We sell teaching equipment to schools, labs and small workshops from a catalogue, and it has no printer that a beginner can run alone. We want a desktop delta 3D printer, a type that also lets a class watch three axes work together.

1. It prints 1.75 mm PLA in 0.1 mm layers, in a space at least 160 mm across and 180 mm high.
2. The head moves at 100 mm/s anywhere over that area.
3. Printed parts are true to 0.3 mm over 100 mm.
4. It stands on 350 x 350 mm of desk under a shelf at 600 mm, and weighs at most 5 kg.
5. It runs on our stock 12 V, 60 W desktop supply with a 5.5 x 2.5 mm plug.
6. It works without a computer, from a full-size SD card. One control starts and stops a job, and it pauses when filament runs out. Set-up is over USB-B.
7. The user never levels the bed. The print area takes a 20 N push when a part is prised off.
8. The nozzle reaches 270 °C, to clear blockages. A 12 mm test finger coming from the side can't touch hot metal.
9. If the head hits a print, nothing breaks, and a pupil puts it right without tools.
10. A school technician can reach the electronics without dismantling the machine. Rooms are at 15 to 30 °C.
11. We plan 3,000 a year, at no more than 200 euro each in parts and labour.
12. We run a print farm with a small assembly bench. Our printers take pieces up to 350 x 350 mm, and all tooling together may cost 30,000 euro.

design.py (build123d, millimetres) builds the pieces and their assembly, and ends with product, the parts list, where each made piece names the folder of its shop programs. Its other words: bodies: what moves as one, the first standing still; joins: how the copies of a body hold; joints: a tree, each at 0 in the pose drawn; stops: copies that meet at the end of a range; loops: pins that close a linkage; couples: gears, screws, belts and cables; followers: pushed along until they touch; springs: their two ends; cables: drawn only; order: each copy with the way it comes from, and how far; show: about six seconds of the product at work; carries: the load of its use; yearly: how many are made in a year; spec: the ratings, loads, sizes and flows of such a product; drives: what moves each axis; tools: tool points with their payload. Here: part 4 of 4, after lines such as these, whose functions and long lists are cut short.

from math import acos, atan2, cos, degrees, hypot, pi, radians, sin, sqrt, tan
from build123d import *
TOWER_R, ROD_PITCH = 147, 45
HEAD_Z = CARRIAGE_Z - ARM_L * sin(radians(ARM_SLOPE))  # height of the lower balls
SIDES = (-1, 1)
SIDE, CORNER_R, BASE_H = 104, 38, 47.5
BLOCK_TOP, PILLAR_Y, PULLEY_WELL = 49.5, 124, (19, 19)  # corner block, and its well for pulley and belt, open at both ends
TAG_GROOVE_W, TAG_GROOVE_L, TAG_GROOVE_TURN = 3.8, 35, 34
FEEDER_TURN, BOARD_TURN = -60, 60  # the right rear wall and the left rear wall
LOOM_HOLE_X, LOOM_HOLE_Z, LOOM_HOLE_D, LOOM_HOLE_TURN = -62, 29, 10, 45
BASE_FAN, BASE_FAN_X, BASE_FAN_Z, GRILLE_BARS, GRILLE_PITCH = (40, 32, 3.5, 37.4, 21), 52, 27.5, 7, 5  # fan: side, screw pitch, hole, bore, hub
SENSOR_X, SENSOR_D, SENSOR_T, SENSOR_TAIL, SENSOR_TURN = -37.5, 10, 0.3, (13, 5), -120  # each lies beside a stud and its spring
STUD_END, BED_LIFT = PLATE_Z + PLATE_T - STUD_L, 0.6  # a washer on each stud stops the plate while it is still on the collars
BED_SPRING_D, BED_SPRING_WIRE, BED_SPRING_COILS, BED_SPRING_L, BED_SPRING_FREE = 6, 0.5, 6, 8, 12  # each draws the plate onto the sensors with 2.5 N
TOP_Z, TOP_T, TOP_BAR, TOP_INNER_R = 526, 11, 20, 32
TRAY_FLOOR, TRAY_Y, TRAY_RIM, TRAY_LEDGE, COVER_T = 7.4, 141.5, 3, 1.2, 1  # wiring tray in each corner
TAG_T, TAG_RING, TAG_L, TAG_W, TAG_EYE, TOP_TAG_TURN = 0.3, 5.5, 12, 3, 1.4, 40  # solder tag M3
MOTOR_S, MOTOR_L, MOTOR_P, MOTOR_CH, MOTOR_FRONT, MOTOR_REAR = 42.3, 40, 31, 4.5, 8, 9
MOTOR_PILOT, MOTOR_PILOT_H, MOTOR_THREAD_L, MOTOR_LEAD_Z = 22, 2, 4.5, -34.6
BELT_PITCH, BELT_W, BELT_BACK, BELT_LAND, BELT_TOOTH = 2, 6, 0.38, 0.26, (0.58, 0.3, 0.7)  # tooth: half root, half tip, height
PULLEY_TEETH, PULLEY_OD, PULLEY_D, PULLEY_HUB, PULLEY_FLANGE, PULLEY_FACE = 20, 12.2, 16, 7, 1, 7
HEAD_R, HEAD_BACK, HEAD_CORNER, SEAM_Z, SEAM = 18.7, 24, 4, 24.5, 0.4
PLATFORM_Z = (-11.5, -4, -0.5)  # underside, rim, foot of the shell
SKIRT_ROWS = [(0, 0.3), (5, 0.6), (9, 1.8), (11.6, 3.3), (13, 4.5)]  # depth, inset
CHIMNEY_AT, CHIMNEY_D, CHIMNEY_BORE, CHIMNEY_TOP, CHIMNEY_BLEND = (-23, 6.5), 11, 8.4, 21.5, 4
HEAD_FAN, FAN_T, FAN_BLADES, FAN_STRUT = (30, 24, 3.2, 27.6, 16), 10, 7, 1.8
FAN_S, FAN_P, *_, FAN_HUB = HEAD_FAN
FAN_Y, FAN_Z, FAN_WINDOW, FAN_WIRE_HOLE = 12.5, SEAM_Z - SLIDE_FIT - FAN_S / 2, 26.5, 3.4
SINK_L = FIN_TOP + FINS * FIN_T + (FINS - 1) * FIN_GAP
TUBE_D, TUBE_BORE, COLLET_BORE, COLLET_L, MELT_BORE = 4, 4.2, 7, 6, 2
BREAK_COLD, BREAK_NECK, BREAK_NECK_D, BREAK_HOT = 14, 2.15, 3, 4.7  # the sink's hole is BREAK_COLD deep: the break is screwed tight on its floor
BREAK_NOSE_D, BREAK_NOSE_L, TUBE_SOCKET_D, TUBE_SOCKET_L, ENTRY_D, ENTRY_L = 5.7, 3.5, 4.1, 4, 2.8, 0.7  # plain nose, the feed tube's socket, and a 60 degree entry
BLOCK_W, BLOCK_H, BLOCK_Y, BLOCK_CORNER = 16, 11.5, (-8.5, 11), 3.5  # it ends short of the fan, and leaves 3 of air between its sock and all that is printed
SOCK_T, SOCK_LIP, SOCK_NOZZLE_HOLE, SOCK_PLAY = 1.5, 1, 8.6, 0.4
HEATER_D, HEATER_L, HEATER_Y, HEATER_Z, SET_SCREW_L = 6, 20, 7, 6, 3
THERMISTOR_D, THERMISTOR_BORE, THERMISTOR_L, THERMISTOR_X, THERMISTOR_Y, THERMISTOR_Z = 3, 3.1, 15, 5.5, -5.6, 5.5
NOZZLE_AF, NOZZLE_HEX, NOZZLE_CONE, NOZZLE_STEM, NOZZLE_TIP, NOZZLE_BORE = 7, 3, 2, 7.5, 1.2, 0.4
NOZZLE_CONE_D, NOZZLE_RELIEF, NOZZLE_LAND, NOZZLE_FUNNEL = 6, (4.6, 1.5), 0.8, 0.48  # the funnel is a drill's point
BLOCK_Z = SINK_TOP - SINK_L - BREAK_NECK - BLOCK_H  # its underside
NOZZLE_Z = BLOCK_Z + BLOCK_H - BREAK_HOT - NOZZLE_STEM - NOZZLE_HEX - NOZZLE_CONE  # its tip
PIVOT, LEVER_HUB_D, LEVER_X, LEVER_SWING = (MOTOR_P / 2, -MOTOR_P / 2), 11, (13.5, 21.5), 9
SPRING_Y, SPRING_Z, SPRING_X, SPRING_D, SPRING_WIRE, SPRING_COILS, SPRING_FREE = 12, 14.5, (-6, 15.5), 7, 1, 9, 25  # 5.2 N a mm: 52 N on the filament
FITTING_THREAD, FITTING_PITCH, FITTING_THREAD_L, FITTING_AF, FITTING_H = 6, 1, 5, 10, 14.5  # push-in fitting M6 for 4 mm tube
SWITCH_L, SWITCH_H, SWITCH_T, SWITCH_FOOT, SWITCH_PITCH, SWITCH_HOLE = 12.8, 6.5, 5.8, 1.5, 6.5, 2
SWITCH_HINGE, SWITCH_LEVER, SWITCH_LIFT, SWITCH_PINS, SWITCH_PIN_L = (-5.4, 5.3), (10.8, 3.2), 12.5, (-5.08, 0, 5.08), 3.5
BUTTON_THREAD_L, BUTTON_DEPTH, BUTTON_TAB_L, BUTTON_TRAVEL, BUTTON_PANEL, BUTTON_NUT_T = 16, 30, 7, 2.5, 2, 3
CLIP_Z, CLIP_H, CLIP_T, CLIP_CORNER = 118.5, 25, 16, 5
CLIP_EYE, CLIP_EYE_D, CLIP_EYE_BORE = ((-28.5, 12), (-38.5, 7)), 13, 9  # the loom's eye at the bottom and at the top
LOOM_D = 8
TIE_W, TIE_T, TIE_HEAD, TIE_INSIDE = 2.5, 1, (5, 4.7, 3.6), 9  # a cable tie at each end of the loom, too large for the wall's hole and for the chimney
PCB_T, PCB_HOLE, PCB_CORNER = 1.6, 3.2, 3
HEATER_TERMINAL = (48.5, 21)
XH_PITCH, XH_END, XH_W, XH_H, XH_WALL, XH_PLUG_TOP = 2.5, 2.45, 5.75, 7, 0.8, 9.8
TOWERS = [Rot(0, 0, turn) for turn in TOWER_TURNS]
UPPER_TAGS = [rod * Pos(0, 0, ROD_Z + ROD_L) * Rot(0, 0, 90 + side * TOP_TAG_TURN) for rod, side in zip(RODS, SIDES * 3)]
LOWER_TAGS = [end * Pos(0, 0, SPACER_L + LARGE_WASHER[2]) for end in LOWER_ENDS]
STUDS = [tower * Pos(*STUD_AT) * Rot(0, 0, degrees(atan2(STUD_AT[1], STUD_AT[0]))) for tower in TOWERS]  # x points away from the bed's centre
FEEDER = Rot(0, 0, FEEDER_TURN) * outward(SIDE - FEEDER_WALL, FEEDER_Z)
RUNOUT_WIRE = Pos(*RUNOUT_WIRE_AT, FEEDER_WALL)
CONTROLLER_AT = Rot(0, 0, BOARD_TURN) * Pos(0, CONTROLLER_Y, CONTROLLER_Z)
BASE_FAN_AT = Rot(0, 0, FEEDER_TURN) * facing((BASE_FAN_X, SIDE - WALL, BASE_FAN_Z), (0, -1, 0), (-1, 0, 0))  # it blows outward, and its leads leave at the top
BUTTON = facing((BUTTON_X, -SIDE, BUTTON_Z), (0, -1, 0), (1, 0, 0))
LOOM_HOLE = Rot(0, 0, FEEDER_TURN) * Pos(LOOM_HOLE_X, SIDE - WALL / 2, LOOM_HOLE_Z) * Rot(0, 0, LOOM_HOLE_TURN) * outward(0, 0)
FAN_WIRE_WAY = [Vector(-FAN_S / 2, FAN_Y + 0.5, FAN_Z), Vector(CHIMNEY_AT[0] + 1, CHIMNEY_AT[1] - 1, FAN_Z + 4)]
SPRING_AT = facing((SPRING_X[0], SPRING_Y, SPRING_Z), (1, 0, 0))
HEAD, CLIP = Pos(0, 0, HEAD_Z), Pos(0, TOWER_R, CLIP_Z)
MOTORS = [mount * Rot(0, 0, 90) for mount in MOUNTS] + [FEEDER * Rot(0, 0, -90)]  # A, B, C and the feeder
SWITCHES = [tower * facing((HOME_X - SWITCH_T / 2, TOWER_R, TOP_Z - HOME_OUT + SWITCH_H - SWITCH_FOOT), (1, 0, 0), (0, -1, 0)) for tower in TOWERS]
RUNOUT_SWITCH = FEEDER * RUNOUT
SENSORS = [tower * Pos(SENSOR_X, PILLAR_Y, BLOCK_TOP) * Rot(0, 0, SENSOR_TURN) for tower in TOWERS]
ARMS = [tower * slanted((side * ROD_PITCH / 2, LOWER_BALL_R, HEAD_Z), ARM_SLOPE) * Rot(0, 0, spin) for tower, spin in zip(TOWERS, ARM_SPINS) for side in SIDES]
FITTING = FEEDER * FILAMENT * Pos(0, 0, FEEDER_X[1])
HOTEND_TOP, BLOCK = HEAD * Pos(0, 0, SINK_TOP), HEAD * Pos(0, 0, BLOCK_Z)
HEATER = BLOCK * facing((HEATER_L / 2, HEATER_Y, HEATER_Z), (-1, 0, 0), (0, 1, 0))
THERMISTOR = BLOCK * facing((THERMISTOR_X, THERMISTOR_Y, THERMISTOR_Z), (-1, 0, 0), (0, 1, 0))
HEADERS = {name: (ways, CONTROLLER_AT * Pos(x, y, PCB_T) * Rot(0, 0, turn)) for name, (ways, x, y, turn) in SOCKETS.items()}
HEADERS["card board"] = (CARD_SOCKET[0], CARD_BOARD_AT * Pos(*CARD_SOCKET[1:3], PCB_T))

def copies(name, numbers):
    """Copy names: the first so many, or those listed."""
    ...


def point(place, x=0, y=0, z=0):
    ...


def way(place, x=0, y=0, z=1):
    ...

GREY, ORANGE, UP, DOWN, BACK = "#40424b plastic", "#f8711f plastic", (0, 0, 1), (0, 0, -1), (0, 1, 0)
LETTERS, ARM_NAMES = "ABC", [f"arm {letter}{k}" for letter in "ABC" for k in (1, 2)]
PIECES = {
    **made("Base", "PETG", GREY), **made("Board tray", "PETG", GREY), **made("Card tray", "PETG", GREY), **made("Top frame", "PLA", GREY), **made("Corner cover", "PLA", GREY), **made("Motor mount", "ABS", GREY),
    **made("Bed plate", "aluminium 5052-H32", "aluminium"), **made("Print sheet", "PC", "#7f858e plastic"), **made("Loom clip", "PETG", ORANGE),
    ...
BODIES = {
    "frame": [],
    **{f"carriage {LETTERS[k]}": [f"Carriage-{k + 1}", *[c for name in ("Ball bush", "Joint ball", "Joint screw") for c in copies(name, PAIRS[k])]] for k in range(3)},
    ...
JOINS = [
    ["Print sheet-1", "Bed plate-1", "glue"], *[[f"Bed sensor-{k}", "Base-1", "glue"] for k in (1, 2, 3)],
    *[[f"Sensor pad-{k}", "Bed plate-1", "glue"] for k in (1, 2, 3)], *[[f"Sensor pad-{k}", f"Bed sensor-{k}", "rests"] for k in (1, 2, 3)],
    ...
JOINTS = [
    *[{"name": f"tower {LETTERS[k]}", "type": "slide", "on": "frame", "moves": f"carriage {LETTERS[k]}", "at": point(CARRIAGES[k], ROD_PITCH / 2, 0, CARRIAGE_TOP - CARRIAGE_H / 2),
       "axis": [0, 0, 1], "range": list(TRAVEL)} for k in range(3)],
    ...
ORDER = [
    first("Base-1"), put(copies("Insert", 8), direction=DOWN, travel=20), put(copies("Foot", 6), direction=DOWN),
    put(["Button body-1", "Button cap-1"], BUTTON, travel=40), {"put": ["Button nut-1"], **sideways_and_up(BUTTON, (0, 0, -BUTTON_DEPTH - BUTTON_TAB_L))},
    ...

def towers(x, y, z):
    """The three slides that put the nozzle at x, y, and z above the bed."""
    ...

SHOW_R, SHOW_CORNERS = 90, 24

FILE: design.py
SHOW = [
    {"move": {"button": BUTTON_TRAVEL}, "seconds": 0.2}, {"move": {"button": 0, **towers(0, -SHOW_R, 3), "fan": 2160, "base fan": 1440}, "seconds": 2},
    *[{"move": {**towers(SHOW_R * sin(2 * pi * k / SHOW_CORNERS), -SHOW_R * cos(2 * pi * k / SHOW_CORNERS), 0.4), "feeder": 15 * k, "fan": 2880 + 250 * k, "base fan": 1800 + 170 * k},
       "seconds": 0.24, "steady": True} for k in range(SHOW_CORNERS + 1)],
    {"move": {f"tower {letter}": 0 for letter in LETTERS}, "seconds": 1.6},
]


def cable(d, finish, *legs):
    """Each leg is a body, a place, and points there; a point may carry its own direction."""
    spots = [(body, Vector(point(place, *p[:3])), Vector(way(place, *p[3])) if len(p) > 3 else None) for body, place, *points in legs for p in points]
    through = []
    for k, (body, at, heading) in enumerate(spots):
        if heading is None:
            heading = (spots[k + 1][1] - at).normalized() + (at - spots[k - 1][1]).normalized()
        through.append([body, list(at), [round(v, 4) for v in heading.normalized()]])
    return {"d": d, "finish": finish, "through": through}


def into(name, x=0):
    """The last leg of a lead: down into its plug."""
    return "frame", HEADERS[name][1], (x, 0, XH_PLUG_TOP - 1, DOWN)


def out_of(name, x=0):
    return "frame", HEADERS[name][1], (x, 0, XH_PLUG_TOP - 1, UP)


WORLD, RIGHT_WALL = Pos(0, 0, 0), Rot(0, 0, FEEDER_TURN)
EYE_LOW, EYE_HIGH = (CLIP_EYE[0][0], TOWER_R + CLIP_EYE[0][1], CLIP_Z), (CLIP_EYE[1][0], TOWER_R + CLIP_EYE[1][1], CLIP_Z + CLIP_H)
EYE_WAY = tuple(Vector(EYE_HIGH) - Vector(EYE_LOW))
LOOM_APEX = (-57, 45, 434 - HEAD_Z, (0.78, -0.62, 0))
LOOM_START = (("frame", RIGHT_WALL, (-40, 55, 35, (-0.1, 1, -0.1))), ("frame", LOOM_HOLE, (0, 0, -TIE_INSIDE - TIE_W, UP), (0, 0, 0, UP)))
LOOM_RUN = (("frame", RIGHT_WALL, (-98, SIDE + 9, LOOM_HOLE_Z, (-1, 0, 0.1))),
            ("frame", WORLD, (15, 177, 54, (-0.72, 0.2, 0.66)), (*EYE_LOW, EYE_WAY), (*EYE_HIGH, EYE_WAY)), ("head", HEAD, LOOM_APEX))


def to_head(d, finish, start, dx, dy, *end):
    """A wire from the controller, through the wrap and down the chimney."""
    return cable(d, finish, *start, *LOOM_START, *LOOM_RUN, ("head", HEAD, (CHIMNEY_AT[0] + dx, CHIMNEY_AT[1] + dy, CHIMNEY_TOP + 8, DOWN)), *end)


# Supply: a 12 V 5 A brick plugs into the barrel socket J1 of the controller, behind a 5 A fuse.
#   12 V: four A4988 drivers (1.2 A a phase, 1.2 A from the rail in all), the heater (2.5 A), the two fans (0.1 A each) and the button's light.
#   5 V, 0.15 A, from a regulator on the 12 V: processor, USB port with its ESD array, driver logic, sensors, and the card board, which makes 3.3 V, 0.1 A of it.
# Motors A, B, C and the feeder's: drivers A1 to A4, a four-core lead each. There are no brakes or encoders.
# Heater: switch Q1, a pair from the screw terminal. Fan: switch Q2, a pair. Thermistor: analogue input, a pair. All three run in the spiral wrap.
#   The fan runs whenever the heater is on or the block is over 50 C; a job can slow it, but not stop it.
# Base fan: a pair straight from the 12 V. Every lead to the controller has 100 mm to spare, so that either tray can be laid beside its hatch; the loops are left out
# Home switches: normally closed, to three inputs; each is wired through its tower's two rods, from tag to tag.
# Bed sensors: three analogue inputs, a pair each. Run-out switch: an input, a pair. Card board: supply and SPI, two four-core leads.
# Button: an input and its light, a four-core lead; a press stops the job, and the processor takes away the drivers' enable and the heater.
HOME_WAYS = {"A": [(-62, -30, 33)], "B": [(30, -38, 33), (-30, -25, 37)], "C": [(-8, 62, 36)]}
CABLES = [
    cable(LOOM_D, "black plastic", *LOOM_START, *LOOM_RUN, ("head", HEAD, (*CHIMNEY_AT, CHIMNEY_TOP + 30, DOWN), (*CHIMNEY_AT, PLATFORM_Z[0] + 1.5, DOWN))),  # spiral wrap
    cable(TUBE_D, "white plastic", ("frame", FITTING, (0, 0, 2, UP), (0, 0, FITTING_H + 6, UP)), *LOOM_RUN, ("head", HOTEND_TOP, (0, 0, 3, DOWN), (0, 0, BREAK_COLD - TUBE_SOCKET_L - SINK_L, DOWN))),  # PTFE feed tube
    *[to_head(1.6, "red silicone", [("frame", CONTROLLER_AT, (HEATER_TERMINAL[0] - 4, HEATER_TERMINAL[1] + 2.5 * side, PCB_T + 4, (-1, 0, 0)), (36, 19 + 2.5 * side, 16), (28, -5, 26), (26, -40, 26))],
              -1.5, 1.2 * side, ("head", HEAD, (CHIMNEY_AT[0], HEATER_Y + 1.2 * side, BLOCK_Z + HEATER_Z + 7, DOWN)), ("head", HEATER, (1.2 * side, 0, HEATER_L + 5, DOWN), (1.2 * side, 0, HEATER_L, DOWN))) for side in SIDES],
    *[to_head(0.9, "black silicone", [out_of("thermistor", side * XH_PITCH / 2), ("frame", CONTROLLER_AT, (44, -20, 25 + side / 2))], 0.5 + side / 2, -2.5,
              ("head", HEAD, (CHIMNEY_AT[0] + 0.5 + side / 2, CHIMNEY_AT[1] - 2.5, PLATFORM_Z[0] + 1, DOWN), (-18.5, -2 + side / 2, -15.5)), ("head", THERMISTOR, (side / 2, 0, THERMISTOR_L, DOWN))) for side in SIDES],
    *[to_head(0.9, finish, [out_of("fan", (1 + side) * XH_PITCH / 2), ("frame", CONTROLLER_AT, (42, -14, 28 + side / 2))], 0.5, side / 2,
              ("head", HEAD * Pos(0, 0, side / 2), *[(*spot, tuple(FAN_WIRE_WAY[0] - FAN_WIRE_WAY[1])) for spot in (FAN_WIRE_WAY[0] * 0.3 + FAN_WIRE_WAY[1] * 0.7, FAN_WIRE_WAY[0])])) for side, finish in zip(SIDES, ("black plastic", "red plastic"))],
    *[cable(3, "black plastic", ("frame", MOTORS[k], (0, 1.5 - MOTOR_S / 2, MOTOR_LEAD_Z, (0, -1, 0))), ("frame", TOWERS[k], (-38, 78, 33, (0, -1, 0.25))), ("frame", WORLD, *via), into(f"motor {LETTERS[k]}"))
      for k, via in enumerate(([(-40, -34, 40)], [(40, -32, 41), (-16, -6, 41)], [(-17, 55, 41)]))],
    cable(3, "black plastic", ("frame", MOTORS[3], (0, 1.5 - MOTOR_S / 2, MOTOR_LEAD_Z, (0, -1, 0)), (0, -35, -50, (0, 0, -1))), ("frame", WORLD, (25, -2, 37), (-4, 18, 41)), into("motor E")),
    *[cable(1.2, finish, ("frame", BASE_FAN_AT, (0.6 * side, -BASE_FAN[0] / 2 - 0.6, FAN_STRUT, UP), (0.6 * side, -BASE_FAN[0] / 2 - 0.6, 2 * FAN_T, UP)),
            ("frame", Pos(0, 0, 0.6 * side), (35, -12, 45), (-12, -2, 43)), into("base fan", (1 + side) * XH_PITCH / 2)) for side, finish in zip(SIDES, ("black plastic", "red plastic"))],
    *[cable(1.2, "black plastic", ("frame", LOWER_TAGS[2 * k + n], (TAG_L - TAG_W / 2, 0, TAG_T + 0.6, (1, 0, 0)), (TAG_GROOVE_L - 6, 0, 0.2, (1, 0, -0.15))),
            ("frame", TOWERS[k], (44 * side, 111, 9), (36 * side, 96, 10), (25 * side, 82, 14 + 19 * (k == 2))), ("frame", WORLD, *HOME_WAYS[letter]), into(f"home {letter}", side * XH_PITCH / 2))
      for k, letter in enumerate(LETTERS) for n, side in enumerate(SIDES)],
    *[cable(1, "black plastic", ("frame", UPPER_TAGS[2 * k], (TAG_L - TAG_W / 2, 0, -0.5, (1, -0.4, 0))), ("frame", tower, (-1, 158.5, TOP_Z + TRAY_FLOOR + 0.8, (1, 0, 0)), (11, 151, TOP_Z + TRAY_FLOOR + 0.8, (0.1, -1, 0))),
            ("frame", SWITCHES[k], (SWITCH_PINS[2], -SWITCH_FOOT - SWITCH_PIN_L + 0.3, SWITCH_T / 2 - 0.6, (1, 0, 0.4)))) for k, tower in enumerate(TOWERS)],
    *[cable(1, "black plastic", ("frame", UPPER_TAGS[2 * k + 1], (TAG_L - TAG_W / 2, 0, -0.5, (-0.6, 0.8, 0))),
            ("frame", SWITCHES[k], (SWITCH_PINS[0] - 0.3, -SWITCH_FOOT - SWITCH_PIN_L + 0.3, SWITCH_T / 2, (1, 0, -0.3)))) for k in range(3)],
    *[cable(1.6, "black plastic", ("frame", SENSORS[k], (SENSOR_TAIL[0] - 1, 0, SENSOR_T + 0.8, (1, 0, 0))),
            ("frame", TOWERS[k], (-44, 104, BLOCK_TOP + 0.5), (-36, 90, 47), (-24, 76, 44)), ("frame", WORLD, *[(x, y, z + 4) for x, y, z in HOME_WAYS[letter][k == 1:]][:k != 2]), into(f"bed {letter}"))
      for k, letter in enumerate(LETTERS)],
    *[cable(1, "black plastic", ("frame", RUNOUT_SWITCH, (pin, 0.3 - SWITCH_FOOT - SWITCH_PIN_L, SWITCH_T / 2 + 0.6, (0, -0.3, 1))), ("frame", FEEDER * RUNOUT_WIRE, (0.6 * side, 0, 0, DOWN), (0.6 * side, 0, -8, DOWN)),
            ("frame", FEEDER, (-26, 8 + side, -18), (-24, 16 + side, -46), (10, 16 + side, -56)), ("frame", CONTROLLER_AT, (50, -28, 27 + side)), into("run-out", side * XH_PITCH / 2))
      for pin, side in zip(SWITCH_PINS, SIDES)],
    cable(2.4, "black plastic", ("frame", BUTTON, (-2.4, 0, 2 - BUTTON_DEPTH - BUTTON_TAB_L, (-0.6, 0, -0.8))), ("frame", WORLD, (30, -48, 39), (-45, -30, 45), (-84, -12, 41)), into("button")),
    *[cable(2.2, "grey plastic", out_of("card board", 2 * side * XH_PITCH), ("frame", Pos(side, side), (12, -52, 44), (-45, -12, 42), (-88, 12, 39)), into("card", 2 * side * XH_PITCH)) for side in SIDES],
]

product = {
    "name": "Linear delta filament printer",
    "yearly": 3000,
    "pieces": PIECES,
    "bodies": BODIES,
    "joins": JOINS,
    "joints": JOINTS,
    "loops": [{"between": ["head", ARM_NAMES[k]], "type": "ball", "at": point(ARMS[k]), "axis": way(ARMS[k], *DOWN)} for k in range(1, 6)],
    "couples": [couple for k, letter in enumerate(LETTERS) for couple in (
        {"follows": f"pulley {letter}", "drive": f"tower {letter}", "ratio": -360 / (PULLEY_TEETH * BELT_PITCH), "between": [f"Pulley-{k + 1}", f"Carriage-{k + 1}"], "belt": f"Belt-{k + 1}"},
        {"follows": f"idler {letter}", "drive": f"pulley {letter}", "between": [f"Idler outer ring-{2 * k + 1}", f"Pulley-{k + 1}"], "belt": f"Belt-{k + 1}"})],
    "followers": [{"joint": f"home switch {letter}", "between": [f"Switch lever-{k + 1}", f"Carriage-{k + 1}"], "toward": -1} for k, letter in enumerate(LETTERS)],
    "stops": [{"joint": "feeder release", "at": angle, "between": ["Feeder lever-1", "Feeder body-1"]} for angle in (0, LEVER_SWING)],
    "springs": [{"copy": "Feeder spring-1", "from": ["frame", point(FEEDER * SPRING_AT)], "to": ["feeder lever", point(FEEDER * SPRING_AT, 0, 0, SPRING_X[1] - SPRING_X[0])]},
                *[{"copy": spring, "from": ["frame", point(stud, 0, 0, STUD_END)], "to": ["frame", point(stud, 0, 0, STUD_END + BED_SPRING_L)]} for spring, stud in zip(copies("Bed spring", 3), STUDS)]],
    # The steppers run at 1.2 A a phase: 0.30 N m holding, 47 N at a belt. 100 mm/s at the bed's edge asks 171 mm/s of a tower.
    "drives": [*[{"joint": f"tower {letter}", "by": [f"Motor stator-{k + 1}", f"Motor shaft-{k + 1}"], "rated": 26, "peak": 47, "speed": 180} for k, letter in enumerate(LETTERS)],
               {"joint": "feeder", "by": ["Motor stator-4", "Motor shaft-4"], "rated": 0.17, "peak": 0.3, "speed": 360},
               {"joint": "fan", "by": ["Fan frame-1", "Fan rotor-1"], "rated": 0.0003, "peak": 0.0006, "speed": 66000},
               {"joint": "base fan", "by": ["Base fan frame-1", "Base fan rotor-1"], "rated": 0.0004, "peak": 0.0008, "speed": 36000}],
    "tools": [{"on": "Nozzle-1", "at": point(HEAD, 0, 0, NOZZLE_Z), "payload_kg": 0.05}],
    "cables": CABLES,
    "order": ORDER,
    "show": SHOW,
    "carries": [{"on": ["Bed plate-1"], "newtons": 20}],
    "spec": {"size": [305, 275, 535], "grams": 4300, "volts": 12, "watts": 60, "hot": {"Heater block-1": 270, "Heater-1": 290},
             "flows": [{"of": "air", "in": point(HEAD, 0, HEAD_BACK - 0.5, FAN_Z + FAN_HUB / 2 + 2), "out": point(HEAD, 0, BLOCK_Y[0] - 2 * SOCK_T, PLATFORM_Z[0] - SKIRT_ROWS[-1][0] + 0.5), "bore": 2},
                       {"of": "molten PLA", "in": point(HOTEND_TOP, 0, 0, BREAK_COLD - TUBE_SOCKET_L - SINK_L - 1), "out": point(HEAD, 0, 0, NOZZLE_Z + NOZZLE_LAND / 2), "bore": NOZZLE_BORE}]},
}
